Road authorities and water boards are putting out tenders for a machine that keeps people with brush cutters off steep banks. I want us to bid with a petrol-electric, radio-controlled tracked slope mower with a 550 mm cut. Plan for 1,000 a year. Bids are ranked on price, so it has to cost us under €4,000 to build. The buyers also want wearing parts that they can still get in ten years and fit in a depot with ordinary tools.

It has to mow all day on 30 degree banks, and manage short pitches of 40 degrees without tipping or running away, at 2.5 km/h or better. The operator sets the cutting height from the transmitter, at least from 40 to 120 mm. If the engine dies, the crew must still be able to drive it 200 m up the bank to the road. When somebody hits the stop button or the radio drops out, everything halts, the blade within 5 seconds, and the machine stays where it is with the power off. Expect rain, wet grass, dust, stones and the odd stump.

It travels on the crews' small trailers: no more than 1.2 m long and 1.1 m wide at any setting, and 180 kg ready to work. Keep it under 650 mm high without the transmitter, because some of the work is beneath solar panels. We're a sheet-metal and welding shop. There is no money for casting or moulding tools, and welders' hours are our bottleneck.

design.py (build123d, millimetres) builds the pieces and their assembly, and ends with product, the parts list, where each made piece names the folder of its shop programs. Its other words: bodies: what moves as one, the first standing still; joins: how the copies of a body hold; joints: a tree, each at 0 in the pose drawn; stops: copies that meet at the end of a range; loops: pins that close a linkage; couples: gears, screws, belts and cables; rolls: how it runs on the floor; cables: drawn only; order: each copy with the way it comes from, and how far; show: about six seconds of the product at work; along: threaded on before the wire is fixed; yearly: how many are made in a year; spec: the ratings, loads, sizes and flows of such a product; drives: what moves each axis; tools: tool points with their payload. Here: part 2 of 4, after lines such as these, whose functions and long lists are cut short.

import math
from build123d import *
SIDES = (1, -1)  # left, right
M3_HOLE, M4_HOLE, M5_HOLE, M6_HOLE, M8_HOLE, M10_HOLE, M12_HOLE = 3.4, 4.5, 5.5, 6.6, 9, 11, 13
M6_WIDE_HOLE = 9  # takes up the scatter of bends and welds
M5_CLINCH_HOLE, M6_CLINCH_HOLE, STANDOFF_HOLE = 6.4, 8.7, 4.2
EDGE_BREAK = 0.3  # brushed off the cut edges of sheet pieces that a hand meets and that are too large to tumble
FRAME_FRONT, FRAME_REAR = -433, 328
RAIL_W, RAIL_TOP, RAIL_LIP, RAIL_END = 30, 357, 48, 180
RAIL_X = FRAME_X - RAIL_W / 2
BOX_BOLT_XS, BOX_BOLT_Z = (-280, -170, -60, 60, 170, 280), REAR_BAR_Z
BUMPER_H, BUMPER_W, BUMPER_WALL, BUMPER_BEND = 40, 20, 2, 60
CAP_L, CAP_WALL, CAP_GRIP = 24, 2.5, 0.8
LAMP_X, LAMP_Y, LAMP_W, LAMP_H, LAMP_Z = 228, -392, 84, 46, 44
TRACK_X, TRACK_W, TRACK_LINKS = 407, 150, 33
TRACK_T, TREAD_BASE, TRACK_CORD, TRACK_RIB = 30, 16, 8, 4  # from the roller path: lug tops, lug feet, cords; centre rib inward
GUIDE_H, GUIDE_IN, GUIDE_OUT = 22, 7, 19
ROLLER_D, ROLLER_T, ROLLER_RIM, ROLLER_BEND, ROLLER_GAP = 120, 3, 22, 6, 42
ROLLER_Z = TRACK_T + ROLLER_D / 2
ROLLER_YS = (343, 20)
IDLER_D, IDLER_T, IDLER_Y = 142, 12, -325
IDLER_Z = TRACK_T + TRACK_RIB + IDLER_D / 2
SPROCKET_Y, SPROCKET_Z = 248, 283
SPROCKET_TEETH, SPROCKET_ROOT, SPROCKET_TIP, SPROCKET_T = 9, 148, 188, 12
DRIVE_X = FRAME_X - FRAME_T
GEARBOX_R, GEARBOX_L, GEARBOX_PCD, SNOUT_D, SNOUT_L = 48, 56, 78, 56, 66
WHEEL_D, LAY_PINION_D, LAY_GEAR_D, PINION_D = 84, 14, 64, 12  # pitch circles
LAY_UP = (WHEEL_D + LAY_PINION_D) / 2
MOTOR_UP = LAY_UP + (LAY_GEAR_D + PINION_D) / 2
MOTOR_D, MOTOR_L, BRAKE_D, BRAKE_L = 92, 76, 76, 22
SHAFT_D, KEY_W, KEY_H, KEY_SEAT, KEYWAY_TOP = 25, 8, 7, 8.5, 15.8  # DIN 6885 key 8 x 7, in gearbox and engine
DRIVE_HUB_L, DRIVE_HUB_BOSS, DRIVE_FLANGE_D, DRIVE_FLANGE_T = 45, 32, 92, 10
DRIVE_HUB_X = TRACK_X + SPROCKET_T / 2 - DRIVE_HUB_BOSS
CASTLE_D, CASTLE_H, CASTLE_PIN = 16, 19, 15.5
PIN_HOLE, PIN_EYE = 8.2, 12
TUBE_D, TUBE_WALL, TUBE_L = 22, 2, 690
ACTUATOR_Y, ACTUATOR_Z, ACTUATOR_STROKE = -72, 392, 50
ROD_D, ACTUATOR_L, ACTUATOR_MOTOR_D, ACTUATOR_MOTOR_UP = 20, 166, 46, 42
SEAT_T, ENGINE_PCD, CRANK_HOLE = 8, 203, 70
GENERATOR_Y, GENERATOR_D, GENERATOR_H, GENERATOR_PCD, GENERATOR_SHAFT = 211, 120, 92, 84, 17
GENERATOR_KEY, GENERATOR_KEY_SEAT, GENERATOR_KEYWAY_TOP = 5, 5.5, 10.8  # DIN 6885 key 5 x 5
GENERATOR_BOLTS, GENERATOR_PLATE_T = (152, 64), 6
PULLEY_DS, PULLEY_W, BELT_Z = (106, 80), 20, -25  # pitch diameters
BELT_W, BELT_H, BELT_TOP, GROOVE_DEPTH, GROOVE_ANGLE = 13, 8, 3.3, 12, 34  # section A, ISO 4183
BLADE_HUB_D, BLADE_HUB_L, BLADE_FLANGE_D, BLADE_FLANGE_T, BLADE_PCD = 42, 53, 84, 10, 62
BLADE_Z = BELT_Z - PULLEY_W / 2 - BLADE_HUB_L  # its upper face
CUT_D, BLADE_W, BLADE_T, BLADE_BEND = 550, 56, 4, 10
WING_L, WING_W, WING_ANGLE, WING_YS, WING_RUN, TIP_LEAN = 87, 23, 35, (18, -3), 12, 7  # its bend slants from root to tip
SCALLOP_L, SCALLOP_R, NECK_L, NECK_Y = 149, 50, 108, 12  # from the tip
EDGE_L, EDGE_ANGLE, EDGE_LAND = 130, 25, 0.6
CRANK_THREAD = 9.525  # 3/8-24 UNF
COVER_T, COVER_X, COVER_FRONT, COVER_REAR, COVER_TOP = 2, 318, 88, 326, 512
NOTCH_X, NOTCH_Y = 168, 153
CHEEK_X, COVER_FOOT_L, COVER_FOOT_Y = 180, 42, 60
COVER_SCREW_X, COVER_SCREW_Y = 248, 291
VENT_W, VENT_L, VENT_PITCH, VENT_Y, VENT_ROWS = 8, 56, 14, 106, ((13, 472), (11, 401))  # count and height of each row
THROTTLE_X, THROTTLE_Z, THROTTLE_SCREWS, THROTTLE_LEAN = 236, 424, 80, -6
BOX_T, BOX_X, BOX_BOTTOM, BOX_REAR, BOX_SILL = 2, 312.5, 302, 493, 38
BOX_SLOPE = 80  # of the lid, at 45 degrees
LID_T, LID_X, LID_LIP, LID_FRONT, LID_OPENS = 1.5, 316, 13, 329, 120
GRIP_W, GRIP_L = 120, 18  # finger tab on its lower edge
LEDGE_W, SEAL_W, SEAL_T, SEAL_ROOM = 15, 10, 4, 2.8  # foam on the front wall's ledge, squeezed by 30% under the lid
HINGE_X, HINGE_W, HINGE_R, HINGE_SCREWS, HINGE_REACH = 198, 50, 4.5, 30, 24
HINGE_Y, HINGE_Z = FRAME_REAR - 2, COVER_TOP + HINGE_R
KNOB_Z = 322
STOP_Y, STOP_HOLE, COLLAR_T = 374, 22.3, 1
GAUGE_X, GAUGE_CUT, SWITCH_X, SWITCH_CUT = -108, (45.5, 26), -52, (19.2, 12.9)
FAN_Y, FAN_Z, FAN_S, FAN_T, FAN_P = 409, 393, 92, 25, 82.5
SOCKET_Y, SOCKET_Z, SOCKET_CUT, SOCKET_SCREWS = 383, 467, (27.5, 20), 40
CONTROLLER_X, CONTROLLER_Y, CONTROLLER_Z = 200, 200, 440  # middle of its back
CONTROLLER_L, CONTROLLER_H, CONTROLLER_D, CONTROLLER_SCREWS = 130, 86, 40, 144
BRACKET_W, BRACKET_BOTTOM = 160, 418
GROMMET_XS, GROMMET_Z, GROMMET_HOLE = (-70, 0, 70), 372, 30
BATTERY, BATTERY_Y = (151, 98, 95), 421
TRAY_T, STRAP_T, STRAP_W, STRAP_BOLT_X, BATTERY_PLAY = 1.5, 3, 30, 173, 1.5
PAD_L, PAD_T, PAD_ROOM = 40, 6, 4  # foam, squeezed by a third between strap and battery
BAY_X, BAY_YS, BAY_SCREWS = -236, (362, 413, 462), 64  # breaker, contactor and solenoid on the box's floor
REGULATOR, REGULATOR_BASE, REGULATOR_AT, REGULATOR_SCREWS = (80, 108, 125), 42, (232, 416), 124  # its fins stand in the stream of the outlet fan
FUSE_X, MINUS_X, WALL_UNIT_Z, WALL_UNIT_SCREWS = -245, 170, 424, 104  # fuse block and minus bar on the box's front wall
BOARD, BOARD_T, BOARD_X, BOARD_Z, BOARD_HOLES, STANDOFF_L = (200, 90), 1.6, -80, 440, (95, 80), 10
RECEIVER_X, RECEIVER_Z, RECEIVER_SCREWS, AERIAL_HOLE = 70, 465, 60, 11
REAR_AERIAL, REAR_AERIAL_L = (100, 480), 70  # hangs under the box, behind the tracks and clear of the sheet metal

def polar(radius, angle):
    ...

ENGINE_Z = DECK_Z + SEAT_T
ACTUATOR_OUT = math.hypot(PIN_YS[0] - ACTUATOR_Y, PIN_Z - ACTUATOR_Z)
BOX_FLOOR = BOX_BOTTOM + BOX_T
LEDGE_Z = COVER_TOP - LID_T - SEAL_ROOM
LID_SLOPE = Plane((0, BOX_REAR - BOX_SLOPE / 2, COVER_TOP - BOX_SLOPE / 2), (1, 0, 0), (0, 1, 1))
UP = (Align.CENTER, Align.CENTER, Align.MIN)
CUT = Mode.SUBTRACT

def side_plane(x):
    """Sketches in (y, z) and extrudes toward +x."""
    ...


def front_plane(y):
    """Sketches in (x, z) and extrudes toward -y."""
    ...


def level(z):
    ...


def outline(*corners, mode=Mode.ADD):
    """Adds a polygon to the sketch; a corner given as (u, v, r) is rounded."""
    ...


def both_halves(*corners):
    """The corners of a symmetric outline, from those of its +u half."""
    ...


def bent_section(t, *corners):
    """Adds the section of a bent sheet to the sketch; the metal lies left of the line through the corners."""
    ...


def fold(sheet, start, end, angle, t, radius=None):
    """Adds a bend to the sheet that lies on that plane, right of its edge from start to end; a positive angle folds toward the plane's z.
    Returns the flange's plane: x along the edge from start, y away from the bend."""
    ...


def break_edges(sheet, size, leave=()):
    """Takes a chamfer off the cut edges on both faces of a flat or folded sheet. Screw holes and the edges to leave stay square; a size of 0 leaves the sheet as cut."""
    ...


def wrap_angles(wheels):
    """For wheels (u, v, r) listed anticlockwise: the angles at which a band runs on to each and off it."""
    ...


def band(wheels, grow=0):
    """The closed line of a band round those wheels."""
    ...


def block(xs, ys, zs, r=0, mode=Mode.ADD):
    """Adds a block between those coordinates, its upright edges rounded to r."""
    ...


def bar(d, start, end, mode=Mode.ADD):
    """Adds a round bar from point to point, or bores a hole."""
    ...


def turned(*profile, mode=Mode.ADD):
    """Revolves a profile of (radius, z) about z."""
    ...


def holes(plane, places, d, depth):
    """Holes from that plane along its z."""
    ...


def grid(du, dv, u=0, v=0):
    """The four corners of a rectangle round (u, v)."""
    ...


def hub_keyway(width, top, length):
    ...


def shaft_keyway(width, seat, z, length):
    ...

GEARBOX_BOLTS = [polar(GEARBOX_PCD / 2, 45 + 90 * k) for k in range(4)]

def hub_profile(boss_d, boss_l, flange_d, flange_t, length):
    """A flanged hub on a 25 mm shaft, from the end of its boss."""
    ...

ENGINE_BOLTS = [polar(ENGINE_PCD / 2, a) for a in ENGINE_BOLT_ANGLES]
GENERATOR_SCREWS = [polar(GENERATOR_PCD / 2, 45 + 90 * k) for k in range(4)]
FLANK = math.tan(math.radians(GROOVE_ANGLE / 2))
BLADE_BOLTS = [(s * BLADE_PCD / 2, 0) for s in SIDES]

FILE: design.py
def make_blade_hub():
    with BuildPart() as hub:
        turned(*hub_profile(BLADE_HUB_D, BLADE_HUB_L - BLADE_FLANGE_T, BLADE_FLANGE_D, BLADE_FLANGE_T, BLADE_HUB_L))
        hub_keyway(KEY_W, KEYWAY_TOP, BLADE_HUB_L)
        holes(level(BLADE_HUB_L), BLADE_BOLTS, 8, -BLADE_FLANGE_T)
    return hub.part


BLADE_TIP = math.sqrt(CUT_D ** 2 - BLADE_W ** 2) / 2  # the leading corners run on the cutting circle


def wing_run_out(root, tip):
    """Trims the root of a wing's bend, so that the blade's rear edge runs on through it without a notch."""
    edge = Plane(root, tip - root, (0, 0, 1))
    axis = Axis(root + Vector(0, 0, BLADE_T + BLADE_BEND), tip - root)
    sections = [Face(Wire.make_polygon([edge.from_local_coords((u, 0, z)) for u, z in ((-2, -1), (WING_RUN * share, -1), (WING_RUN * share, BLADE_T + 1), (-2, BLADE_T + 1))]))
                .rotate(axis, WING_ANGLE * share) for share in (0, 0.25, 0.5, 0.75, 1)]
    loft(sections, mode=CUT)


def make_blade(ground=True):
    """Turns clockwise seen from above; each end has an edge in front, and a shallow scallop and a lift wing behind. Its underside lies on z = 0."""
    half, root, tip = BLADE_W / 2, (BLADE_TIP - WING_L, WING_YS[0]), (BLADE_TIP - TIP_LEAN, WING_YS[1])
    end = [(BLADE_TIP, -half), tip, root, (BLADE_TIP - NECK_L, NECK_Y, SCALLOP_R), (BLADE_TIP - SCALLOP_L, half, SCALLOP_R)]
    length = math.dist(root, tip)
    with BuildPart() as blade:
        with BuildSketch():
            outline(*end, *[(-c[0], -c[1], *c[2:]) for c in end])
            Circle(5, mode=CUT)
            with Locations(*BLADE_BOLTS):
                Circle(M8_HOLE / 2, mode=CUT)
        extrude(amount=BLADE_T)
        for s in SIDES:
            with BuildSketch(fold(Plane.XY, Vector(root) * s, Vector(tip) * s, WING_ANGLE, BLADE_T, BLADE_BEND)):
                outline((WING_RUN, 0), (length, 0), (length - TIP_LEAN, WING_W, 3), (2 * WING_RUN + 8, WING_W - 10, 40))
            extrude(amount=BLADE_T)
            wing_run_out(Vector(root) * s, Vector(tip) * s)
            if ground:
                with BuildSketch(side_plane(s * (BLADE_TIP - EDGE_L))):
                    outline((-s * half, EDGE_LAND), (-s * half, BLADE_T), (s * ((BLADE_T - EDGE_LAND) / math.tan(math.radians(EDGE_ANGLE)) - half), BLADE_T))
                extrude(amount=s * EDGE_L, mode=CUT)
    return blade.part


# Cover and control box; drawn where they stand on the frame

THROTTLE_HOLES = [(THROTTLE_X + s * THROTTLE_SCREWS / 2, THROTTLE_Z) for s in SIDES]
HINGE_SCREW_XS = [s * HINGE_X + k * HINGE_SCREWS / 2 for s in SIDES for k in SIDES]
BAY_HOLES = [*[(BAY_X + s * BAY_SCREWS / 2, y) for y in BAY_YS for s in SIDES], *[(REGULATOR_AT[0], REGULATOR_AT[1] + s * REGULATOR_SCREWS / 2) for s in SIDES]]
WALL_UNIT_HOLES = [(x + s * WALL_UNIT_SCREWS / 2, WALL_UNIT_Z) for x in (FUSE_X, MINUS_X) for s in SIDES]
BOARD_SCREWS = [(i * BOARD_HOLES[0], k * BOARD_HOLES[1] / 2) for i in (-1, 0, 1) for k in SIDES]
STRAP_BOLTS = [(s * STRAP_BOLT_X, 0) for s in SIDES]


def make_cover(edge_break=EDGE_BREAK):
    under, bend = level(COVER_TOP - COVER_T), 2 * COVER_T
    side, front, flap_end = COVER_X - bend, COVER_FRONT + bend, COVER_SCREW_Y - 3
    cheek_w, cheek_h = side - CHEEK_X, COVER_TOP - RAIL_TOP - 2 * bend
    foot_w, flap_l, flap_h = RAIL_W - 6, flap_end - front, COVER_TOP - bend - RAIL_TOP - 5
    with BuildPart() as cover:
        with BuildSketch(under):
            outline(*both_halves((NOTCH_X, NOTCH_Y, 24), (NOTCH_X, front + 4, 8), (CHEEK_X, front + 4), (CHEEK_X, front), (side, front), (side, flap_end),
                                 (side - 4, flap_end), (side - 4, COVER_REAR, 24), (HINGE_X + 27, COVER_REAR), (HINGE_X + 27, COVER_REAR - 8),
                                 (HINGE_X - 27, COVER_REAR - 8), (HINGE_X - 27, COVER_REAR)))
            with Locations(*[(s * COVER_SCREW_X, COVER_SCREW_Y) for s in SIDES]):
                Circle(M6_WIDE_HOLE / 2, mode=CUT)
        extrude(amount=COVER_T)
        for s in SIDES:
            def handed(length, *corners):
                return [(c[0] if s > 0 else length - c[0], *c[1:]) for c in corners]

            # front cheek, from its outer edge; a foot bends forward onto the rail
            cheek = fold(under, *[(s * side, front), (s * CHEEK_X, front)][::s], -90, COVER_T)
            with BuildSketch(cheek):
                outline(*handed(cheek_w, (0, 0), (cheek_w, 0), (cheek_w, cheek_h + 18, 14), (foot_w + 8, cheek_h + 18, 3), (foot_w + 8, cheek_h - 3, 1.5), (foot_w + 2, cheek_h - 3, 1.5),
                                (foot_w + 2, cheek_h), (0, cheek_h)))
            extrude(amount=COVER_T)
            with BuildSketch(fold(cheek, *handed(cheek_w, (0, cheek_h), (foot_w + 2, cheek_h))[::s], 90, COVER_T)):
                outline((0, 0), (foot_w + 2, 0), (foot_w + 2, COVER_FOOT_L - COVER_T, 6), (0, COVER_FOOT_L - COVER_T, 6))
            extrude(amount=COVER_T)
            # side flap, from its rear edge
            with BuildSketch(fold(under, *[(s * side, flap_end), (s * side, front)][::s], -90, COVER_T)):
                outline(*handed(flap_l, (0, 0), (flap_l, 0), (flap_l, flap_h, 3), (28, flap_h, 3), (28, flap_h / 2, 8), (0, flap_h / 2, 6)))
            extrude(amount=COVER_T)
        with BuildSketch(Plane.YZ):
            for count, z in VENT_ROWS:
                with Locations(*[(VENT_Y + k * VENT_PITCH, z) for k in range(count)]):
                    SlotOverall(VENT_L, VENT_W, rotation=90)
        extrude(amount=COVER_X, both=True, mode=CUT)
        holes(level(RAIL_TOP), [(s * RAIL_X, COVER_FOOT_Y) for s in SIDES], M6_WIDE_HOLE, COVER_T)
        holes(front_plane(COVER_FRONT), THROTTLE_HOLES, M5_HOLE, -COVER_T)
        break_edges(cover, edge_break)
    return cover.part


def make_box_body():
    """Ledge for the lid's seal, front wall, floor and rear sill. Rain that falls between cover and lid runs down outside the wall."""
    wall, sill = front_plane(FRAME_REAR + BOX_T), BOX_REAR - LID_T
    with BuildPart() as box:
        with BuildSketch(Plane.YZ):
            bent_section(BOX_T, (FRAME_REAR + LEDGE_W, LEDGE_Z), (FRAME_REAR, LEDGE_Z), (FRAME_REAR, BOX_BOTTOM), (sill, BOX_BOTTOM), (sill, BOX_BOTTOM + BOX_SILL))
        extrude(amount=BOX_X - BOX_T, both=True)
        holes(wall, [(x, BOX_BOLT_Z) for x in BOX_BOLT_XS], M8_HOLE, BOX_T)
        holes(wall, [(x, GROMMET_Z) for x in GROMMET_XS], GROMMET_HOLE, BOX_T)
        holes(wall, [(x, HINGE_Z - HINGE_REACH) for x in HINGE_SCREW_XS], M5_CLINCH_HOLE, BOX_T)
        holes(wall, [(BOARD_X + u, BOARD_Z + v) for u, v in BOARD_SCREWS], STANDOFF_HOLE, BOX_T)
        holes(wall, [(RECEIVER_X + s * RECEIVER_SCREWS / 2, RECEIVER_Z) for s in SIDES] + WALL_UNIT_HOLES, M5_HOLE, BOX_T)
        holes(wall, [(RECEIVER_X, RECEIVER_Z)], AERIAL_HOLE, BOX_T)
        holes(level(BOX_BOTTOM), BAY_HOLES, M5_HOLE, BOX_T)
        holes(level(BOX_BOTTOM), [REAR_AERIAL, *[(x, BATTERY_Y) for x, _ in STRAP_BOLTS]], M6_HOLE, BOX_T)
        holes(front_plane(sill), [(0, KNOB_Z)], M6_CLINCH_HOLE, BOX_T)
    return box.part


def make_right_box_side():
    """Drawn in (y, z), with the fan's grille."""
    top, rear = COVER_TOP - COVER_T, BOX_REAR - LID_T
    with BuildSketch() as sector:
        for radius, gap in ((13, 26), (25, 14), (37, 9)):
            SlotArc(CenterArc((0, 0), radius, gap, 120 - 2 * gap, mode=Mode.PRIVATE), 6.5)
    with BuildPart() as side:
        with BuildSketch():
            outline((FRAME_REAR, BOX_BOTTOM, 2 * BOX_T), (rear, BOX_BOTTOM, 2 * BOX_T), (rear, top - BOX_SLOPE + 0.5, 4), (rear - BOX_SLOPE + 0.5, top, 4), (FRAME_REAR, top))
            with Locations((FAN_Y, FAN_Z)):
                with PolarLocations(0, 3, start_angle=90):
                    add(sector.sketch, mode=CUT)
            with Locations(*grid(FAN_P, FAN_P, FAN_Y, FAN_Z)):
                Circle(M4_HOLE / 2, mode=CUT)
        extrude(amount=BOX_T / 2, both=True)
    return side.part


def make_left_box_side():
    with BuildPart() as side:
        add(make_right_box_side())
        with BuildSketch():
            with Locations((SOCKET_Y, SOCKET_Z)):
                RectangleRounded(*SOCKET_CUT, 2)
                with GridLocations(SOCKET_SCREWS, 0, 2, 1):
                    Circle(M3_HOLE / 2)
        extrude(amount=BOX_T, both=True, mode=CUT)
    return side.part


def make_controller_bracket():
    """Welded to the box's front wall; carries a motor controller and the cover's rear edge. Its middle lies on x = 0."""
    top = COVER_TOP - COVER_T
    with BuildPart() as bracket:
        with BuildSketch(Plane.YZ):
            bent_section(BOX_T, (FRAME_REAR, top - 34), (FRAME_REAR, top), (CONTROLLER_Y, top), (CONTROLLER_Y, BRACKET_BOTTOM))
        extrude(amount=BRACKET_W / 2, both=True)
        block((-32, 32), (FRAME_REAR - 24, FRAME_REAR + 10), (top - 40, top), 5, CUT)  # room for the lid's hinge
        with BuildSketch(front_plane(CONTROLLER_Y)):
            with Locations((0, HINGE_Z - HINGE_REACH)):
                SlotOverall(HINGE_W, 14)  # a driver reaches the hinge's screws through it
        extrude(amount=-BOX_T, mode=CUT)
        holes(front_plane(CONTROLLER_Y), [(s * CONTROLLER_SCREWS / 2, CONTROLLER_Z) for s in SIDES], M5_HOLE, -BOX_T)
        holes(level(top), [(s * (COVER_SCREW_X - CONTROLLER_X), COVER_SCREW_Y) for s in SIDES], M6_CLINCH_HOLE, -BOX_T)
    return bracket.part


def make_lid(edge_break=EDGE_BREAK):
    """Top, slope and back of the box, with a lip down each end and a finger tab under the knob."""
    half, setback = LID_X - 2 * LID_T, 2 * LID_T * math.tan(math.radians(22.5))
    lengths = (BOX_REAR - BOX_SLOPE - setback - LID_FRONT, BOX_SLOPE * math.sqrt(2) - 2 * setback, COVER_TOP - BOX_SLOPE - setback - BOX_FLOOR)
    panel = Plane((-half, LID_FRONT, COVER_TOP - LID_T))
    with BuildPart() as lid:
        for k, length in enumerate(lengths):
            with BuildSketch(panel):
                Rectangle(2 * half, length, align=Align.MIN)
            extrude(amount=LID_T)
            for edge in (((0, 0.5), (0, length - 0.5)), ((2 * half, length - 0.5), (2 * half, 0.5))):
                with BuildSketch(fold(panel, *edge, -90, LID_T)):
                    outline((0, 0), (length - 1, 0), (length - 6.5, LID_LIP, 1.5), (5.5, LID_LIP, 1.5))
                extrude(amount=LID_T)
            if k < 2:
                panel = fold(panel, (0, length), (2 * half, length), -45, LID_T)
        with BuildSketch(fold(panel, (half - GRIP_W / 2, lengths[2]), (half + GRIP_W / 2, lengths[2]), 45, LID_T)):
            outline((0, 0), (GRIP_W, 0), (GRIP_W, GRIP_L, 8), (0, GRIP_L, 8))
        extrude(amount=LID_T)
        notches = lid.edges().filter_by(lambda e: e.length < LID_LIP and any(math.isclose(abs(v.X), half) for v in e.vertices()))
        break_edges(lid, edge_break, leave=notches)  # the roots of the notches between its lips keep their full thickness
        holes(level(COVER_TOP), [(0, STOP_Y)], STOP_HOLE, -LID_T)
        holes(level(COVER_TOP), [(x, HINGE_Y + HINGE_REACH) for x in HINGE_SCREW_XS], M5_HOLE, -LID_T)
        holes(front_plane(BOX_REAR), [(0, KNOB_Z)], M6_WIDE_HOLE, LID_T)
        with BuildSketch(LID_SLOPE):
            for x, size in ((GAUGE_X, GAUGE_CUT), (SWITCH_X, SWITCH_CUT)):
                with Locations((x, 0)):
                    Rectangle(*size)
        extrude(amount=-LID_T, mode=CUT)
    return lid.part


def make_battery_tray():
    half = BATTERY[1] / 2 + BATTERY_PLAY + TRAY_T
    with BuildPart() as tray:
        with BuildSketch(Plane.YZ):
            bent_section(TRAY_T, (-half, 16), (-half, 0), (half, 0), (half, 16))
        extrude(amount=STRAP_BOLT_X + 13, both=True)
        holes(Plane.XY, STRAP_BOLTS, M6_HOLE, TRAY_T)
    return tray.part


def make_battery_strap():
    leg, top, toe = BATTERY[0] + PAD_ROOM, BATTERY[2] + PAD_ROOM, STRAP_BOLT_X + 13
    with BuildPart() as strap:
        with BuildSketch(Plane.XZ):
            bent_section(STRAP_T, (-toe, 0), (-leg, 0), (-leg, top), (leg, top), (leg, 0), (toe, 0))
        extrude(amount=STRAP_W / 2, both=True)
        holes(Plane.XY, STRAP_BOLTS, M6_HOLE, STRAP_T)
    return strap.part


def make_control_board():
    with BuildPart() as board:
        with BuildSketch():
            Rectangle(*BOARD)
            with Locations(*BOARD_SCREWS):
                Circle(1.6, mode=CUT)
        extrude(amount=BOARD_T)
    return board.part


# Standard parts

HEXAGONS = {3: (5.5, 2, 2.4, 4), 4: (7, 2.8, 3.2, 5), 5: (8, 3.5, 4.7, 6.2), 6: (10, 4, 5.2, 7), 8: (13, 5.3, 6.8, 9.2), 12: (18, 7.5, 10.8, 14.4),
            16: (24, 10, 14.8, 19.6), 20: (30, 12.5, 18, 24)}  # across flats, head, nut, lock nut
WASHERS = {8: (8.4, 16, 1.6), 12: (13, 24, 2.5), 16: (17, 30, 3), 20: (21, 37, 3)}  # ISO 7089
FLANGE_HEADS = {6: (10, 6.6, 14.2, 1.1), 8: (13, 8.1, 18, 1.2), 10: (15, 9.2, 22.3, 1.5)}  # DIN 6921: across flats, height, flange, its edge
PAN_HEADS = {3: (5.6, 2.4), 4: (8, 3.1), 5: (9.5, 3.7), 6: (12, 4.6)}
EAR_T = 2  # fixing ears of the electric units
CLINCH_NUTS = {5: (8.7, 2, M5_CLINCH_HOLE), 6: (11, 4, M6_CLINCH_HOLE)}


def hexagon(flats, height):
    with BuildSketch() as section:
        RegularPolygon(flats / 2, 6, major_radius=False)
    extrude(section.sketch, amount=height)
    corner, drop = flats * 0.58, flats * 0.046
    turned((0, 0), (flats / 2, 0), (corner, drop), (corner, height - drop), (flats / 2 - 0.05, height), (0, height), mode=Mode.INTERSECT)


def shank(d, length):
    turned((0, 0), (0, -length), (0.42 * d, -length), (d / 2, 0.08 * d - length), (d / 2, 0))


def make_bolt(d, length, head=None):
    with BuildPart() as bolt:
        hexagon(*(head or HEXAGONS[d][:2]))
        shank(d, length)
    return bolt.part


def make_bolt_head(d):
    with BuildPart() as head:
        hexagon(*HEXAGONS[d][:2])
    return head.part


def make_flange_bolt(d, length):
    flats, height, flange, edge = FLANGE_HEADS[d]
    with BuildPart() as bolt:
        hexagon(flats, height)
        turned((0, 0), (flange / 2, 0), (flange / 2, edge), (0.45 * flats, edge + 0.25 * (flange - flats)), (0, edge))
        shank(d, length)
    return bolt.part


def make_pan_screw(d, length):
    head, height = PAN_HEADS[d]
    with BuildPart() as screw:
        turned((0, 0), (head / 2, 0), (head / 2, height, 0.55 * height), (0, height))
        with Locations((0, 0, height)):
            Box(0.5 * head, 0.12 * head, height, mode=CUT)
            Box(0.12 * head, 0.5 * head, height, mode=CUT)
        shank(d, length)
    return screw.part


def make_lock_nut(d):
    flats, _, height, overall = HEXAGONS[d]
    with BuildPart() as nut:
        hexagon(flats, height)
        turned((0, height), (0.47 * flats, height), (0.4 * flats, overall), (0, overall))
        bar(d, (0, 0, 0), (0, 0, overall), CUT)
    return nut.part


def make_nut(d, thin=False):
    flats, _, height, _ = HEXAGONS[d]
    with BuildPart() as nut:
        hexagon(flats, d / 2 if thin else height)
        bar(d, (0, 0, 0), (0, 0, d), CUT)
    return nut.part


def make_washer(d):
    bore, outside, thickness = WASHERS[d]
    with BuildPart() as washer:
        turned((bore / 2, 0), (outside / 2, 0), (outside / 2, thickness), (bore / 2, thickness))
    return washer.part


def make_castle_nut():
    with BuildPart() as nut:
        hexagon(24, 13)
        bar(22, (0, 0, 13), (0, 0, CASTLE_H))
        with Locations((0, 0, 13)):
            with PolarLocations(0, 3, start_angle=30):
                Box(30, 4.5, 10, align=UP, mode=CUT)
        bar(CASTLE_D, (0, 0, 0), (0, 0, CASTLE_H), CUT)
    return nut.part


def make_split_pin():
    """Lies along y through the shaft, its legs opened behind the castle nut."""
    with BuildPart() as pin:
        bar(3.6, (0, 12, 0), (0, -13, 0))
        with Locations((0, 14.6, 0)):
            Torus(2.4, 1.2)
        for s in SIDES:
            bar(1.8, (s * 0.5, -12.4, 0), (s * 8, -16, 0))
    return pin.part


def make_clinch_nut(d):
    body, height, hole = CLINCH_NUTS[d]
    with BuildPart() as nut:
        turned((d / 2, -0.9), (hole / 2, -0.9), (hole / 2, 0), (body / 2, 0), (body / 2, height), (d / 2, height))
    return nut.part


def make_key(width, height, length):
    with BuildPart() as key:
        with BuildSketch():
            SlotOverall(length, width)
        extrude(amount=height)
        chamfer(key.edges().group_by(Axis.Z)[0] + key.edges().group_by(Axis.Z)[-1], 0.3)
    return key.part


def make_grommet(hole, wall, panel):
    r = hole / 2
    with BuildPart() as grommet:
        turned((r - wall, 2, 0.5), (r + wall, 2, 0.8), (r + wall, 0), (r, 0), (r, -panel), (r + 0.8, -panel), (r - 1, -panel - 3), (r - wall, -panel - 3, 0.4))
    return grommet.part


def make_tube_plug():
    r = TUBE_D / 2 - TUBE_WALL + 0.02
    with BuildPart() as plug:
        ribs = [corner for z in (-2, -6, -10) for corner in ((r - 0.8, z), (r, z), (r, z - 1.5), (r - 0.8, z - 3))]  # as squeezed in the tube
        turned((0, 2.5), (TUBE_D / 2, 2.5, 2), (TUBE_D / 2, 0), (r - 0.8, 0), *ribs, (r - 2.5, -13), (r - 2.5, 0), (0, 0))
    return plug.part


def make_bumper_cap():
    with BuildPart() as cap:
        with BuildSketch(level(-CAP_L)):
            RectangleRounded(BUMPER_W + 2 * CAP_WALL, BUMPER_H + 2 * CAP_WALL, 5)
        extrude(amount=CAP_L + CAP_WALL)
        fillet(cap.edges().group_by(Axis.Z)[-1], 2)
        with BuildSketch():
            RectangleRounded(BUMPER_W - CAP_GRIP, BUMPER_H - CAP_GRIP, 2 * BUMPER_WALL)
        extrude(amount=-CAP_L, mode=CUT)
    return cap.part


# Rubber track, drawn in (y, z) as it lies on its wheels

TRACK_WHEELS = [(SPROCKET_Y, SPROCKET_Z, SPROCKET_ROOT / 2 + TRACK_RIB), (IDLER_Y, IDLER_Z, IDLER_D / 2 + TRACK_RIB), (ROLLER_YS[0], ROLLER_Z, ROLLER_D / 2)]


def make_track():
    cords, half = band(TRACK_WHEELS, TRACK_CORD), TRACK_W / 2
    pitch = cords.length / TRACK_LINKS
    first = math.radians(90 - wrap_angles(TRACK_WHEELS)[0][0]) * (TRACK_WHEELS[0][2] + TRACK_CORD)  # a pocket lies over the sprocket

    def station(links):
        """x along the track, y across it, z out from the roller path."""
        u = (first + links * pitch) / cords.length % 1
        way = cords.tangent_at(u)
        out = Vector(way.Y, -way.X)
        return Plane(cords.position_at(u) - out * TRACK_CORD, way, out).location

    with BuildPart() as lug:
        with BuildSketch(level(TREAD_BASE - 5)):
            outline((-10, 14, 5), (11, 14, 5), (11, 29, 3), (27, 33, 6), (27, 54, 6), (11, 58, 3), (12, half), (-20, half), (-18, 56), (-10, 50))
        extrude(amount=TRACK_T - TREAD_BASE + 6, taper=11)
    with BuildPart() as guides:
        for s in SIDES:
            with BuildSketch(front_plane(s * GUIDE_IN)):
                outline(*both_halves((16, 4), (7, -GUIDE_H)))
            extrude(amount=-s * (GUIDE_OUT - GUIDE_IN))
    with BuildPart() as pocket:
        with BuildSketch(Plane.XZ):
            outline(*both_halves((22, -TRACK_RIB - 6), (12, TREAD_BASE + 1.5)))
        extrude(amount=GUIDE_IN, both=True)
    path = band(TRACK_WHEELS)
    with BuildPart() as track:
        with BuildSketch(Plane(path @ 0, (0, 0, 1), path % 0)):
            outline(*both_halves((GUIDE_IN, -TRACK_RIB), (GUIDE_IN, 0), (half - 20, 0), (half, 5), (half, TREAD_BASE), (13, TREAD_BASE), (13, 13), (10, 13), (9, TREAD_BASE + 4)))
        sweep(path=path)
        add([station(k + turn / 360) * Rot(0, 0, turn) * lug.part for k in range(TRACK_LINKS) for turn in (0, 180)])
        add([station(k + 0.5) * guides.part for k in range(TRACK_LINKS)])
        add([station(k) * pocket.part for k in range(TRACK_LINKS)], mode=CUT)
        with BuildSketch():
            add(Face(band(TRACK_WHEELS, TRACK_T)))
        extrude(amount=TRACK_W, both=True, mode=Mode.INTERSECT)
    return track.part


# Gearmotor: z runs out along the shaft from the mounting face, y up to the motor; gears are drawn at their pitch circles

GEAR_ROOM, GEAR_WIDTH, MESH = (-48, -14), 15, 0.2
MOTOR_END = -GEARBOX_L - MOTOR_L
OUTPUT_BEARING, OUTPUT_BEARING_ZS = (SHAFT_D + 0.06, 47, 12), (-14, 44)
ROTOR_BEARING, ROTOR_BEARING_ZS = (12.06, 32, 10), (MOTOR_END, -GEARBOX_L - 2)
HUB_SEAT = DRIVE_HUB_X - DRIVE_X
DRIVE_KEY_Z, DRIVE_KEY_L = HUB_SEAT + 22, 32
CASTLE_Z = HUB_SEAT + DRIVE_HUB_L + 3
STATOR_Z, STATOR_L = MOTOR_END + 24, 42


def gearbox_outline(radius):
    SlotCenterPoint((0, MOTOR_UP / 2), (0, 0), 2 * radius)


def make_gearbox_case():
    with BuildPart() as case:
        with BuildSketch():
            gearbox_outline(GEARBOX_R)
        extrude(amount=GEAR_ROOM[0])
        turned((0, 0), (SNOUT_D / 2, 0), (SNOUT_D / 2, SNOUT_L - 1), (SNOUT_D / 2 - 1, SNOUT_L), (0, SNOUT_L))
        with Locations((0, MOTOR_UP + 20, 0)):
            Cylinder(20, 2.5, align=UP)
        with BuildSketch(level(GEAR_ROOM[1])):
            gearbox_outline(GEARBOX_R - 4)
        extrude(amount=GEAR_ROOM[0], mode=CUT)
        turned((0, -14), (23.5, -14), (23.5, -2), (20, -2), (20, 44), (23.5, 44), (23.5, SNOUT_L), (0, SNOUT_L), mode=CUT)
        bar(10.06, (0, LAY_UP, -14), (0, LAY_UP, -4), CUT)
        holes(Plane.XY, GEARBOX_BOLTS, 8, -13)
    return case.part


def make_gearbox_cover():
    with BuildPart() as cover:
        with BuildSketch(level(GEAR_ROOM[0])):
            gearbox_outline(GEARBOX_R)
        extrude(amount=-GEARBOX_L - GEAR_ROOM[0])
        for u, v in [polar(GEARBOX_R - 7, a) for a in (200, 270, 340)]:
            bar(9, (u, v, -GEARBOX_L), (u, v, -GEARBOX_L - 5))  # its screws
        holes(level(GEAR_ROOM[0]), [(0, MOTOR_UP)], ROTOR_BEARING[1], -10)
        holes(level(GEAR_ROOM[0]), [(0, LAY_UP)], 10.06, -6)
    return cover.part


def make_output_shaft():
    r, wheel, end = SHAFT_D / 2, GEAR_ROOM[1] - 0.2, CASTLE_Z + CASTLE_H + 3
    with BuildPart() as shaft:
        turned((0, wheel - 2 - GEAR_WIDTH), (WHEEL_D / 2 - MESH, wheel - 2 - GEAR_WIDTH), (WHEEL_D / 2 - MESH, wheel - 2), (15, wheel - 2), (15, wheel), (r, wheel),
               (r, 56.2), (16, 56.2), (16, HUB_SEAT), (r, HUB_SEAT), (r, CASTLE_Z - 4.5), (r - 0.5, CASTLE_Z - 4), (CASTLE_D / 2, CASTLE_Z - 4),
               (CASTLE_D / 2, end - 1), (CASTLE_D / 2 - 1, end), (0, end))
        shaft_keyway(KEY_W, KEY_SEAT, DRIVE_KEY_Z, DRIVE_KEY_L)
        bar(4, (0, -10, CASTLE_Z + CASTLE_PIN), (0, 10, CASTLE_Z + CASTLE_PIN), CUT)
    return shaft.part


def make_layshaft():
    low, high = GEAR_ROOM[0] + 0.2, GEAR_ROOM[1] - 0.2
    with BuildPart() as shaft:
        turned((0, low - 5), (5, low - 5), (5, low), (7, low), (7, low + 2), (LAY_GEAR_D / 2 - MESH, low + 2), (LAY_GEAR_D / 2 - MESH, low + 14), (LAY_PINION_D / 2, low + 14),
               (LAY_PINION_D / 2, high), (5, high), (5, high + 9), (0, high + 9))
    return shaft.part


def make_motor_housing():
    r = MOTOR_D / 2
    with BuildPart() as housing:
        turned((r, -GEARBOX_L), (r, MOTOR_END, 6), (16, MOTOR_END), (16, MOTOR_END + 10), (20, MOTOR_END + 10), (20, MOTOR_END + 6), (r - 4, MOTOR_END + 6), (r - 4, -GEARBOX_L))
        block((-11, 11), (r - 2, r + 10), (MOTOR_END + 8, MOTOR_END + 34), 3)  # socket for phases and Hall sensors
    return housing.part


def make_motor_stator():
    with BuildPart() as stator:
        with BuildSketch(level(STATOR_Z)):
            Circle(MOTOR_D / 2 - 4)
            Circle(25, mode=CUT)
            with PolarLocations(30, 12):
                Rectangle(12, 3, mode=CUT)
        extrude(amount=STATOR_L)
        with PolarLocations(32, 12, start_angle=15):
            with Locations((0, 0, STATOR_Z - 6), (0, 0, STATOR_Z + STATOR_L)):
                Box(11, 11, 6, align=UP)  # coil heads
    return stator.part


def make_motor_rotor():
    back, front = ROTOR_BEARING_ZS[0] + 10.2, ROTOR_BEARING_ZS[1] - 0.2
    with BuildPart() as rotor:
        turned((0, MOTOR_END - 16), (6, MOTOR_END - 16), (6, back), (8, back), (8, STATOR_Z), (24.4, STATOR_Z), (24.4, STATOR_Z + STATOR_L), (8, STATOR_Z + STATOR_L),
               (8, front), (PINION_D / 2, front), (PINION_D / 2, GEAR_ROOM[0] + 14), (0, GEAR_ROOM[0] + 14))
        bar(58, (0, 0, MOTOR_END - 6), (0, 0, MOTOR_END - 1))  # brake disc
    return rotor.part


def make_hall_board():
    with BuildPart() as board:
        turned((22, MOTOR_END + 6), (38, MOTOR_END + 6), (38, MOTOR_END + 7.6), (22, MOTOR_END + 7.6))
        with Locations((0, 0, MOTOR_END + 7.6)):
            with PolarLocations(26, 3):
                Box(3, 4, 8, align=UP)
    return board.part


def make_motor_brake():
    r = BRAKE_D / 2
    with BuildPart() as brake:
        turned((30, MOTOR_END), (r, MOTOR_END), (r, MOTOR_END - BRAKE_L, 3), (0, MOTOR_END - BRAKE_L), (0, MOTOR_END - 17), (7, MOTOR_END - 17), (7, MOTOR_END - 6.2), (30, MOTOR_END - 6.2))
    return brake.part

def make_controller_case():
    """A finned extrusion; its back lies on z = 0."""
    with BuildPart() as case:
        with BuildSketch(Plane.YZ):
            outline(*both_halves((CONTROLLER_H / 2, 0), (CONTROLLER_H / 2, CONTROLLER_D, 4)))
            with Locations(*[(9 * k, CONTROLLER_D) for k in range(-4, 5)]):
                Rectangle(4, 7, mode=CUT)
            with Locations(*[(s * CONTROLLER_H / 2, 8 * k) for s in SIDES for k in range(1, 5)]):
                Rectangle(5, 3.5, mode=CUT)
        extrude(amount=CONTROLLER_L / 2, both=True)
    return case.part


def make_controller_cap():
    """End cap with its fixing ear and two sockets for the leads."""
    end = CONTROLLER_L / 2
    with BuildPart() as cap:
        block((end, end + 1.5), (-CONTROLLER_H / 2, CONTROLLER_H / 2), (0, CONTROLLER_D))
        block((end, end + 14), (-12, 12), (0, EAR_T))
        block((end, end + 5), (-38, -14), (10, 34), 1)
        block((end, end + 5), (14, 38), (10, 34), 1)
        holes(Plane.XY, [(CONTROLLER_SCREWS / 2, 0)], M5_HOLE, 2)
    return cap.part


# Lift actuator: z runs along the rod from the rear pin, which lies along x; the motor stands at +y

ACTUATOR_GEARS, ACTUATOR_SEAM, ACTUATOR_COLLAR = (16, 48), 38, 66
TUBE_SCREWS = grid(25, 29)


def make_actuator_case():
    r, up = ACTUATOR_MOTOR_D / 2, ACTUATOR_MOTOR_UP
    with BuildSketch() as section:
        outline(*both_halves((12, -20, 3), (20, -12, 3), (r, up + 10, 4), (10, up + r, 4)))
    with BuildPart() as case:
        extrude(level(ACTUATOR_GEARS[0]) * section.sketch, amount=ACTUATOR_GEARS[1] - ACTUATOR_GEARS[0])
        chamfer(case.edges().group_by(Axis.Z)[0], 2)
        with BuildSketch(level(ACTUATOR_SEAM)):  # between its two halves
            add(section.sketch)
            offset(section.sketch, -0.6, mode=CUT)
        extrude(amount=0.8, mode=CUT)
        with BuildSketch(level(ACTUATOR_GEARS[1])):  # collar, with a boss for each of the tube's screws
            RectangleRounded(32, 37, 5)
            with Locations(*TUBE_SCREWS):
                Circle(5)
        extrude(amount=ACTUATOR_COLLAR - ACTUATOR_GEARS[1])
        bar(ROD_D + 0.2, (0, 0, ACTUATOR_GEARS[1] + 6), (0, 0, ACTUATOR_COLLAR), CUT)
        with BuildSketch(Plane.YZ):
            SlotCenterPoint((0, 9), (0, 0), ROD_D)
        extrude(amount=ROD_D / 2, both=True)
        block((-3, 3), (-ROD_D, ROD_D), (-ROD_D, 10), mode=CUT)  # its eye is forked
        bar(PIN_HOLE, (-ROD_D, 0, 0), (ROD_D, 0, 0), CUT)
        bar(12, (0, up + 8, ACTUATOR_GEARS[0]), (0, up + 8, 4))  # cable gland
    return case.part


def make_actuator_motor():
    r, end = ACTUATOR_MOTOR_D / 2, 134
    with BuildPart() as motor:
        with BuildSketch(level(ACTUATOR_GEARS[1])) as can:
            RegularPolygon(r - 0.6, 8, major_radius=False, rotation=22.5)
            fillet(can.vertices(), 12)
        extrude(amount=end - 8 - ACTUATOR_GEARS[1])
        turned((0, end - 8), (r, end - 8), (r, end, 3), (11, end), (9, end + 6, 1.5), (4, end + 6), (4, end + 8), (0, end + 8))
        for s in SIDES:
            bar(6, (0, s * 16, end), (0, s * 16, end + 2))  # heads of its tie screws
    return motor.part


def make_actuator_tube():
    with BuildPart() as tube:
        with BuildSketch(level(ACTUATOR_COLLAR)):
            RectangleRounded(30, 36, 5)
            with GridLocations(30, 14, 2, 2):
                Rectangle(3, 5, mode=CUT)
        extrude(amount=ACTUATOR_L - 12 - ACTUATOR_COLLAR)
        block((-16, 16), (-18.5, 18.5), (ACTUATOR_L - 12, ACTUATOR_L - 3), 4)
        bar(25, (0, 0, ACTUATOR_L - 3), (0, 0, ACTUATOR_L))  # wiper
        for u, v in TUBE_SCREWS:
            bar(5, (u, v, ACTUATOR_L - 3), (u, v, ACTUATOR_L - 1))
        bar(ROD_D + 0.2, (0, 0, ACTUATOR_COLLAR), (0, 0, ACTUATOR_L), CUT)
    return tube.part


def make_actuator_rod():
    tail = ACTUATOR_GEARS[1] + 6 + ACTUATOR_STROKE
    with BuildPart() as rod:
        turned((0, tail), (ROD_D / 2, tail), (ROD_D / 2, ACTUATOR_OUT + 10), (ROD_D / 2 - 1, ACTUATOR_OUT + 11), (0, ACTUATOR_OUT + 11))
        bar(PIN_HOLE, (-ROD_D, 0, ACTUATOR_OUT), (ROD_D, 0, ACTUATOR_OUT), CUT)
    return rod.part


# Engine: the origin lies on the crankshaft, in the mounting face

CYLINDER_X, CYLINDER_Z, HEAD_Y = 31, 90, -232
SHROUD_R, SHROUD_BOTTOM, SHROUD_TOP, SHROUD_NOSE, SHROUD_KNEE, SHROUD_SLOPE = 112, 142, 218, -244, -100, 9
RECOIL_R, RECOIL_FOOT, RECOIL_TOP, RECOIL_BOLTS = 78, 102, 255, 103
TANK_TOP, FUEL_CAP, AIR_KNOB, DIPSTICK, STARTER = 200, (104, 110), (140, -156), (-144, 33), (-116, -64)
ROPE_GUIDE, GRIP_WAY, FUEL_VALVE = (-77, 66, 246), (0, 4, 1), (115, -158, 76)
CRANK_SHOULDER = BELT_Z + PULLEY_W / 2 - SEAT_T
CRANK_END = BLADE_Z - SEAT_T + 3
CRANK_KEY_Z, CRANK_KEY_L = CRANK_SHOULDER - 28, 50


def make_crankcase():
    with BuildPart() as case:
        turned((0, -10), (30, -10), (30, 0), (84, 0), (90, 40), (94, 40), (94, 52), (88, 52), (84, 128, 10), (30, 132), (30, 150), (0, 150))
        for u, v in ENGINE_BOLTS:
            with BuildSketch():
                add(Face(band([(0, 0, 34), (u, v, 13)])))
            extrude(amount=24)
        bar(84, (CYLINDER_X - 16, -60, CYLINDER_Z), (CYLINDER_X - 16, -185, CYLINDER_Z))
        with BuildSketch(*[front_plane(-104 - 10 * k) for k in range(8)]):
            with Locations((CYLINDER_X - 16, CYLINDER_Z)):
                RectangleRounded(116, 100, 18)
        extrude(amount=3)  # cooling fins
        block((CYLINDER_X - 50, CYLINDER_X + 48), (HEAD_Y, -184), (42, 140), 6)
        for k in range(6):
            block((CYLINDER_X - 96, CYLINDER_X - 40), (HEAD_Y + 4, -188), (48 + 12 * k, 51 + 12 * k), 8)
        bar(28, (CYLINDER_X - 40, -200, 74), (-88, -200, 74))  # exhaust port
        bar(24, (CYLINDER_X + 40, -205, 104), (92, -205, 104))  # inlet port
        block((-60, 60), (70, 130), (92, 102), 8)  # carries the tank
        block((-121, -80), (-13, 13), (30, 52), 12)  # carries the oil filler
        bar(40, (-70, -40, 120), (STARTER[0] + 20, STARTER[1] + 12, 120))  # carries the starter
        bar(56, (*STARTER, 40), (*STARTER, SHROUD_BOTTOM), CUT)
        bar(30.2, (0, 0, -10), (0, 0, 150), CUT)
        holes(Plane.XY, ENGINE_BOLTS, 10, 22)
    return case.part


def make_crankshaft():
    """With flywheel and fan."""
    with BuildPart() as shaft:
        turned((0, CRANK_END), (SHAFT_D / 2 - 1, CRANK_END), (SHAFT_D / 2, CRANK_END + 1), (SHAFT_D / 2, CRANK_SHOULDER), (15, CRANK_SHOULDER), (15, -14), (18, -14),
               (18, -10.2), (15, -10.2), (15, 150.2), (30, 150.2), (30, 154), (84, 154), (84, 186), (34, 190), (34, 222), (0, 222))
        with Locations((0, 0, 184)):
            with PolarLocations(66, 18):
                Box(32, 2.5, 28, rotation=(0, 0, 25), align=UP)
        shaft_keyway(KEY_W, KEY_SEAT, CRANK_KEY_Z, CRANK_KEY_L)
        bar(CRANK_THREAD, (0, 0, CRANK_END), (0, 0, CRANK_END + 32), CUT)
    return shaft.part


def make_shroud():
    nose = Plane((0, SHROUD_KNEE, SHROUD_TOP), (1, 0, 0), (0, -math.sin(math.radians(SHROUD_SLOPE)), math.cos(math.radians(SHROUD_SLOPE))))
    fall = (SHROUD_KNEE - SHROUD_NOSE + 10) * math.tan(math.radians(SHROUD_SLOPE))
    with BuildPart() as shroud:
        with BuildSketch(level(SHROUD_BOTTOM)):
            outline(*both_halves((80, SHROUD_NOSE, 26), (SHROUD_R + 3, -60, 200), (SHROUD_R, 60, 30), (0, 132, 150)))
        extrude(amount=SHROUD_TOP - SHROUD_BOTTOM)
        with BuildSketch(Plane.YZ):
            outline((SHROUD_NOSE - 10, SHROUD_BOTTOM), (150, SHROUD_BOTTOM), (150, SHROUD_TOP), (SHROUD_KNEE, SHROUD_TOP, 60), (SHROUD_NOSE - 10, SHROUD_TOP - fall))
        extrude(amount=150, both=True, mode=Mode.INTERSECT)
        walls = shroud.faces().filter_by(lambda face: abs(face.normal_at().Z) < 0.1).edges()
        fillet([edge for edge in shroud.faces().filter_by(lambda face: face.normal_at().Z > 0.9).edges() if edge in walls], 7)
        block((-SHROUD_R + 2, SHROUD_R - 2), (30, 78), (SHROUD_BOTTOM, SHROUD_TOP - 8), 14)  # shoulders that take its rear screws
        with BuildSketch(nose.offset(-3)):  # the raised middle panel
            outline(*both_halves((45, -136), (88, 14), (60, -14)))
        extrude(amount=6, taper=35)
        with BuildSketch(nose.offset(2)):  # its two chevrons
            outline(*both_halves((8, -56), (70, 2), (8, -30)))
            outline(*both_halves((3, -124), (44, -54), (6, -90)))
        extrude(amount=3.5, taper=45)
        for s in SIDES:
            with BuildSketch(nose.offset(-4)):
                with Locations(*[(s * (93 - 1.5 * k), 8 - 11 * k) for k in range(3)]):
                    SlotOverall(20, 5, rotation=s * 25)
            extrude(amount=6.5)
            with BuildSketch(nose.offset(-2)):
                outline((s * 75, -72), (s * 88, -58), (s * 80, -48))
            extrude(amount=3.2)
        with Locations((*STARTER, SHROUD_BOTTOM)):
            Cone(28, 12, 50, align=UP)  # hood over the starter's pinion
        bar(178, (0, 0, SHROUD_BOTTOM), (0, 0, SHROUD_TOP + 10), CUT)
        bar(2 * RECOIL_BOLTS + 14, (0, 0, SHROUD_TOP), (0, 0, SHROUD_TOP + 10), CUT)
    return shroud.part


def make_recoil_starter():
    rise, flare = RECOIL_TOP - SHROUD_TOP, RECOIL_FOOT - RECOIL_R - 4
    with BuildPart() as windows:
        with BuildSketch(Plane.XZ):
            with Locations(*[(RECOIL_FOOT - 2 - flare * (k + 0.7) / 4.6, SHROUD_TOP + 3 + (rise - 6) * (k + 0.7) / 4.6) for k in range(4)]):
                Rectangle(14, 5, rotation=30)
        revolve(axis=Axis.Z, revolution_arc=9)
    with BuildSketch() as slats:
        with GridLocations(8.5, 0, 14, 1):
            Rectangle(5, 140)
        Circle(RECOIL_R - 9, mode=Mode.INTERSECT)
        Circle(37, mode=CUT)
        outline((0, -5), (-110, -68), (0, -130), (110, -68), mode=Mode.INTERSECT)
    with BuildPart() as ribs:
        with BuildSketch(*[front_plane(s * 8) for s in SIDES]):
            outline((RECOIL_R, RECOIL_TOP - 4), (RECOIL_R + 4, RECOIL_TOP - 4), (RECOIL_BOLTS + 2, SHROUD_TOP + 2), (RECOIL_FOOT - 2, SHROUD_TOP + 2))
        extrude(amount=1, both=True)
    with BuildPart() as recoil:
        turned((0, RECOIL_TOP), (31, RECOIL_TOP), (33, RECOIL_TOP - 1.5), (RECOIL_R + 2, RECOIL_TOP - 1.5, 6), (RECOIL_FOOT, SHROUD_TOP + 3), (RECOIL_BOLTS + 3, SHROUD_TOP + 3),
               (RECOIL_BOLTS + 3, SHROUD_TOP), (RECOIL_FOOT - 2, SHROUD_TOP), (RECOIL_R, RECOIL_TOP - 4.5), (32, RECOIL_TOP - 4.5), (32, 226), (0, 226))
        with BuildSketch(level(SHROUD_TOP)):
            with PolarLocations(RECOIL_BOLTS, 6, start_angle=30):
                Circle(6.9)
        extrude(amount=4)
        add([Rot(0, 0, 30 + 60 * k) * ribs.part for k in range(6)])
        add([Rot(0, 0, 38.2 + 60 * k + 11.5 * i) * windows.part for k in range(6) for i in range(4)], mode=CUT)
        with BuildSketch(level(RECOIL_TOP)):
            with PolarLocations(0, 3):
                add(slats.sketch)
        extrude(amount=-5, mode=CUT)
        holes(level(SHROUD_TOP + 4), [polar(RECOIL_BOLTS, 30 + 60 * k) for k in range(6)], 13, 8)
        holes(level(SHROUD_TOP), [polar(RECOIL_BOLTS, 90 + 120 * k) for k in range(3)], 7, 4)  # every other foot has no bolt
        bar(14, Vector(ROPE_GUIDE) - Vector(GRIP_WAY) * 7, ROPE_GUIDE)
    return recoil.part


def make_starter_grip():
    """Along z from the rope guide."""
    with BuildPart() as grip:
        for z, w, h in ((0, 12, 12), (26, 12, 12), (40, 24, 15)):
            with BuildSketch(level(z)):
                RectangleRounded(w, h, 4)
        loft()
        with BuildSketch(Plane.XZ):
            outline(*both_halves((40, 34, 5), (40, 52, 7), (0, 57, 120))[:-1], (-40, 34, 5), (0, 39, 60))
        extrude(amount=9, both=True)
    return grip.part


def make_fuel_tank():
    with BuildPart() as tank:
        with BuildSketch(level(102)):
            outline((-146, 80, 10), (-86, 82), (0, 136, 150), (86, 82), (138, 80, 10), (138, 142, 28), (0, 146, 400), (-146, 126, 28))
        extrude(amount=TANK_TOP - 102)
        fillet(tank.edges().group_by(Axis.Z)[-1], 6)
        for z in (140, 156, 172):
            for x in (-146, 138):
                block((x - 2.5, x + 2.5), (70, 150), (z, z + 5), mode=CUT)
        bar(44, (*FUEL_CAP, TANK_TOP - 2), (*FUEL_CAP, TANK_TOP + 6))
    return tank.part


def make_lobed_cap(d, height, lobes):
    """Fuel cap, oil cap and the air cleaner's knob."""
    with BuildPart() as cap:
        with BuildSketch():
            Circle(d / 2)
            with PolarLocations(0.58 * d, lobes):
                Circle(0.125 * d, mode=CUT)
        extrude(amount=height)
        turned((0, 0), (d / 2 + 1, 0), (d / 2 + 1, 0.6 * height), (0.4 * d, height), (0.3 * d, height), (0.28 * d, height - 1), (0, height - 1), mode=Mode.INTERSECT)
    return cap.part


def make_air_cleaner():
    with BuildPart() as cleaner:
        with BuildSketch(level(SHROUD_BOTTOM)):
            outline((118, -80, 24), (178, -80, 30), (178, -250, 58), (87, -250, 24))
        extrude(amount=10)
        with BuildSketch(level(SHROUD_BOTTOM + 10)):
            outline((120, -82, 22), (175, -82, 28), (175, -247, 56), (90, -247, 22))
        extrude(amount=58)
        fillet(cleaner.edges().group_by(Axis.Z)[-1], 12)
    return cleaner.part


def make_carburettor():
    with BuildPart() as carburettor:
        block((92, 138), (-224, -186), (88, 120), 5)
        bar(34, (115, -205, 120), (115, -205, SHROUD_BOTTOM))
        with Locations((115, -205, 60)):
            Cone(17, 23, 28, align=UP)  # float bowl
        bar(10, (115, -205, 52), (115, -205, 60))
        bar(18, (115, -195, 76), FUEL_VALVE)  # shuts the main jet when it has no current
        bar(8, (138, -215, 112), (172, -215, 112))
        bar(16, (96, -226, 108), (134, -226, 108))
    return carburettor.part


def make_silencer():
    with BuildPart() as silencer:
        with BuildSketch(front_plane(-114)):
            outline((-88, 26, 6), (-88, 139, 6), (-164, 139, 22), (-164, 26, 14))
        extrude(amount=138)
        fillet(silencer.edges().group_by(Axis.Y)[0] + silencer.edges().group_by(Axis.Y)[-1], 5)
        with BuildSketch(Plane((-122, -252, 76), z_dir=(0, 1, 0))):  # outlet
            Circle(17)
            Circle(12, mode=CUT)
            Circle(10)
        extrude(amount=14, mode=CUT)
        for z in (36, 46):
            block((-148, -100), (-253, -248), (z, z + 4), mode=CUT)
        with BuildSketch(level(139)):
            with Locations((-126, -208)):
                Circle(12)
                Circle(9, mode=CUT)
        extrude(amount=1)
    return silencer.part


def make_rocker_cover():
    """Along z from the cylinder head."""
    with BuildPart() as cover:
        with BuildSketch():
            RectangleRounded(94, 94, 10)
        extrude(amount=6)
        with BuildSketch(level(6)):
            RectangleRounded(80, 84, 20)
        extrude(amount=30, taper=5)
        fillet(cover.edges().group_by(Axis.Z)[-1], 7)
        with BuildSketch(level(36)):  # a slanted band stands proud of its face
            outline((-45, 14), (45, 36), (45, 45), (-45, 45))
            outline((-45, -46), (45, -46), (45, -26))
        extrude(amount=-4, mode=CUT)
        with BuildSketch(level(6)):
            with GridLocations(79, 79, 2, 2):
                RegularPolygon(5.5, 6)
        extrude(amount=6)
    return cover.part


def make_plug_cap():
    with BuildPart() as cap:
        bar(18, (CYLINDER_X - 50, -222, 126), (CYLINDER_X - 51, -222, 126))
        bar(17, (CYLINDER_X - 62, -226, 128), (CYLINDER_X - 86, -250, 112))
        bar(12, (CYLINDER_X - 51, -222, 126), (CYLINDER_X - 70, -232, 124))
    return cap.part


def make_oil_filler():
    with BuildPart() as filler:
        bar(20, (-108, 0, 52), (-108, 0, 66))
        bar(16, (-108, 0, 62), (*DIPSTICK, 148))
        bar(28, (*DIPSTICK, 140), (*DIPSTICK, 166))
    return filler.part


def make_starter_motor():
    with BuildPart() as motor:
        turned((0, 44), (28, 44, 6), (28, SHROUD_BOTTOM), (0, SHROUD_BOTTOM))
        bar(8, (-26, 0, 70), (-38, 0, 70))  # terminal
    return motor.part


def make_governor_plate():
    """Carries the throttle cable's clamp and lever."""
    with BuildPart() as plate:
        block((116, 118), (-76, 46), (96, 140))
        block((116, 148), (26, 44), (138, 140))
        block((134, 146), (28, 42), (140, 147), 2)
        with BuildSketch(level(152)):
            outline((119, -30, 3), (143, -22, 5), (138, 8, 5), (126, 8, 4), (126, -10, 4), (119, -12))
        extrude(amount=2)
        bar(6, (122.5, -20, 130), (122.5, -20, 152))
        block((117, 126), (-26, -14), (128, 132))
        bar(6, (120, -72, 120), (120, -44, 120))
        block((94, 117), (-10, 10), (44, 48))
        block((116, 118), (-10, 10), (44, 96))
    return plate.part


# Generator, with its origin in its mounting face, and belt

GENERATOR_Z = ENGINE_Z + GENERATOR_PLATE_T
GENERATOR_SHOULDER = CRANK_SHOULDER - GENERATOR_PLATE_T
GENERATOR_NUT_Z = GENERATOR_SHOULDER - PULLEY_W
GENERATOR_END = GENERATOR_NUT_Z - 19
BELT_WHEELS = [(0, 0, PULLEY_DS[0] / 2), (0, GENERATOR_Y, PULLEY_DS[1] / 2)]


def make_generator_case():
    r = GENERATOR_D / 2
    with BuildPart() as case:
        turned((12.1, -5), (25, -5), (25, 0), (r, 0), (r, 14), (r - 3, 14), (r - 3, GENERATOR_H - 26), (r, GENERATOR_H - 26), (r, GENERATOR_H, 5), (0, GENERATOR_H), (0, 70), (12.1, 70))
        with Locations((0, 0, GENERATOR_H)):
            with PolarLocations(r - 19, 24):
                Box(34, 4, 16, mode=CUT)
        holes(Plane.XY, GENERATOR_SCREWS, 6, 13)
        block((r - 4, r + 10), (-12, 12), (40, 62), 2)  # socket for the three phases
    return case.part


def make_generator_shaft():
    r = GENERATOR_SHAFT / 2
    with BuildPart() as shaft:
        turned((0, GENERATOR_END), (5, GENERATOR_END), (6, GENERATOR_END + 1), (6, GENERATOR_NUT_Z + 1), (r, GENERATOR_NUT_Z + 1), (r, GENERATOR_SHOULDER),
               (12, GENERATOR_SHOULDER), (12, 69.8), (0, 69.8))
        shaft_keyway(GENERATOR_KEY, GENERATOR_KEY_SEAT, GENERATOR_SHOULDER - 9.5, 16)
    return shaft.part


def make_belt():
    path, low = band(BELT_WHEELS), BELT_W / 2 - BELT_H * FLANK
    way = path.tangent_at(0)
    with BuildPart() as belt:
        with BuildSketch(Plane(path.position_at(0), (way.Y, -way.X, 0), -way)):
            outline((BELT_TOP, -BELT_W / 2), (BELT_TOP, BELT_W / 2), (BELT_TOP - BELT_H, low), (BELT_TOP - BELT_H, -low))
        sweep(path=path)
    return belt.part


# Lamps, hinges and controls

def lens_outline():
    with Locations((0, LAMP_Z)):
        RectangleRounded(LAMP_W - 6, LAMP_H - 6, 4)


def make_lamp():
    """With its bracket and stud; shines toward -y."""
    half = LAMP_W / 2
    with BuildPart() as lamp:
        with BuildSketch(front_plane(38)):
            with Locations((0, LAMP_Z)):
                RectangleRounded(LAMP_W, LAMP_H, 5)
        extrude(amount=61)
        with BuildSketch(front_plane(-20)):
            lens_outline()
        extrude(amount=3, mode=CUT)
        with Locations(*[(9 * k, 38, LAMP_Z) for k in range(-4, 5)]):
            Box(3, 32, LAMP_H, mode=CUT)  # cooling fins
        with BuildSketch(front_plane(12)):
            bent_section(2, (-half - 2, LAMP_Z + 8), (-half - 2, 0), (half + 2, 0), (half + 2, LAMP_Z + 8))
        extrude(amount=24)
        shank(8, 15)
    return lamp.part


def make_lamp_lens():
    with BuildPart() as lens:
        with BuildSketch(front_plane(-20)):
            lens_outline()
        extrude(amount=3)
        with Locations(*[(u, -23, LAMP_Z + v) for u in (-25, 0, 25) for v in (-9, 9)]):
            Cylinder(7, 3, rotation=(90, 0, 0))
    return lens.part


KNUCKLES = (-15, -5, 5, 15)


def make_hinge_foot():
    """The leaf on the box's wall, with pin and stop; the pin lies along x through the origin."""
    half = HINGE_W / 2
    with BuildPart() as leaf:
        block((-half, half), (-2, 2), (-HINGE_REACH - 9, 0))
        with BuildSketch(Plane.YZ):
            outline(polar(2, LID_OPENS), polar(8, LID_OPENS), (-7, 0), (-2, -2))
            Circle(HINGE_R)
        extrude(amount=half, both=True)
        for a, b in (KNUCKLES[:2], KNUCKLES[2:]):
            bar(2 * HINGE_R + 0.4, (a, 0, 0), (b, 0, 0), CUT)
        bar(3.9, (-half, 0, 0), (half, 0, 0))
        holes(front_plane(2), [(s * HINGE_SCREWS / 2, -HINGE_REACH) for s in SIDES], M5_HOLE, 4)
    return leaf.part


def make_hinge_leaf():
    half = HINGE_W / 2
    with BuildPart() as leaf:
        block((-half, half), (HINGE_R + 0.5, HINGE_REACH + 12), (-HINGE_R, 0), 2)
        for a, b in (KNUCKLES[:2], KNUCKLES[2:]):
            bar(2 * HINGE_R, (a + 0.1, 0, 0), (b - 0.1, 0, 0))
            block((a + 0.1, b - 0.1), (0, HINGE_R + 1), (-HINGE_R + 2, 0))
        bar(4, (-half, 0, 0), (half, 0, 0), CUT)
        for s in SIDES:
            bar(5, (s * HINGE_SCREWS / 2, HINGE_REACH, -HINGE_R), (s * HINGE_SCREWS / 2, HINGE_REACH, -HINGE_R - 10))
    return leaf.part


def make_star_knob():
    with BuildPart() as knob:
        with BuildSketch(level(10)) as star:
            Circle(16)
            with PolarLocations(18, 7):
                Circle(4.8, mode=CUT)
            fillet(star.vertices(), 1.9)
        extrude(amount=11)
        fillet(knob.edges().group_by(Axis.Z)[-1], 1)
        bar(12, (0, 0, 0), (0, 0, 10))
        shank(6, 16)
    return knob.part


def make_throttle_base():
    with BuildPart() as base:
        with BuildSketch():
            SlotOverall(THROTTLE_SCREWS + 16, 15)
        extrude(amount=2)
        turned((0, 0), (18, 0), (18, 18), (5, 18), (5, 26.2), (19, 26.2), (19, 32, 3), (6, 34), (0, 34))
        bar(9, (6, -12, 10), (10, -32, 10))  # holds the cable's sheath
        holes(Plane.XY, [(s * THROTTLE_SCREWS / 2, 0) for s in SIDES], M5_HOLE, 2)
    return base.part


def make_throttle_lever():
    with BuildPart() as lever:
        with BuildSketch(level(18.1)):
            add(Face(band([(0, 0, 18), (0, 50, 6)])))
            Circle(5.1, mode=CUT)
        extrude(amount=8)
        with BuildSketch(Plane.YZ):
            outline((38, 19), (58, 19, 6), (64, 46, 5), (48, 46, 5), (44, 28, 4))
        extrude(amount=11, both=True)
    return lever.part


def make_stop_body():
    with BuildPart() as body:
        turned((0, -13), (11, -13), (11, 0), (14.75, 0), (14.75, 11, 1.2), (9.15, 11), (9.15, 5), (0, 5))
    return body.part


def make_stop_head():
    with BuildPart() as head:
        turned((0, 10), (9, 10), (9, 20), (20, 20, 1.5), (20, 39, 9), (0, 39))
        with BuildSketch(level(39)):
            for a in (0, 120, 240):
                SlotArc(CenterArc((0, 0), 7.6, a, 70, mode=Mode.PRIVATE), 1.4)
        extrude(amount=-0.7, mode=CUT)
    return head.part
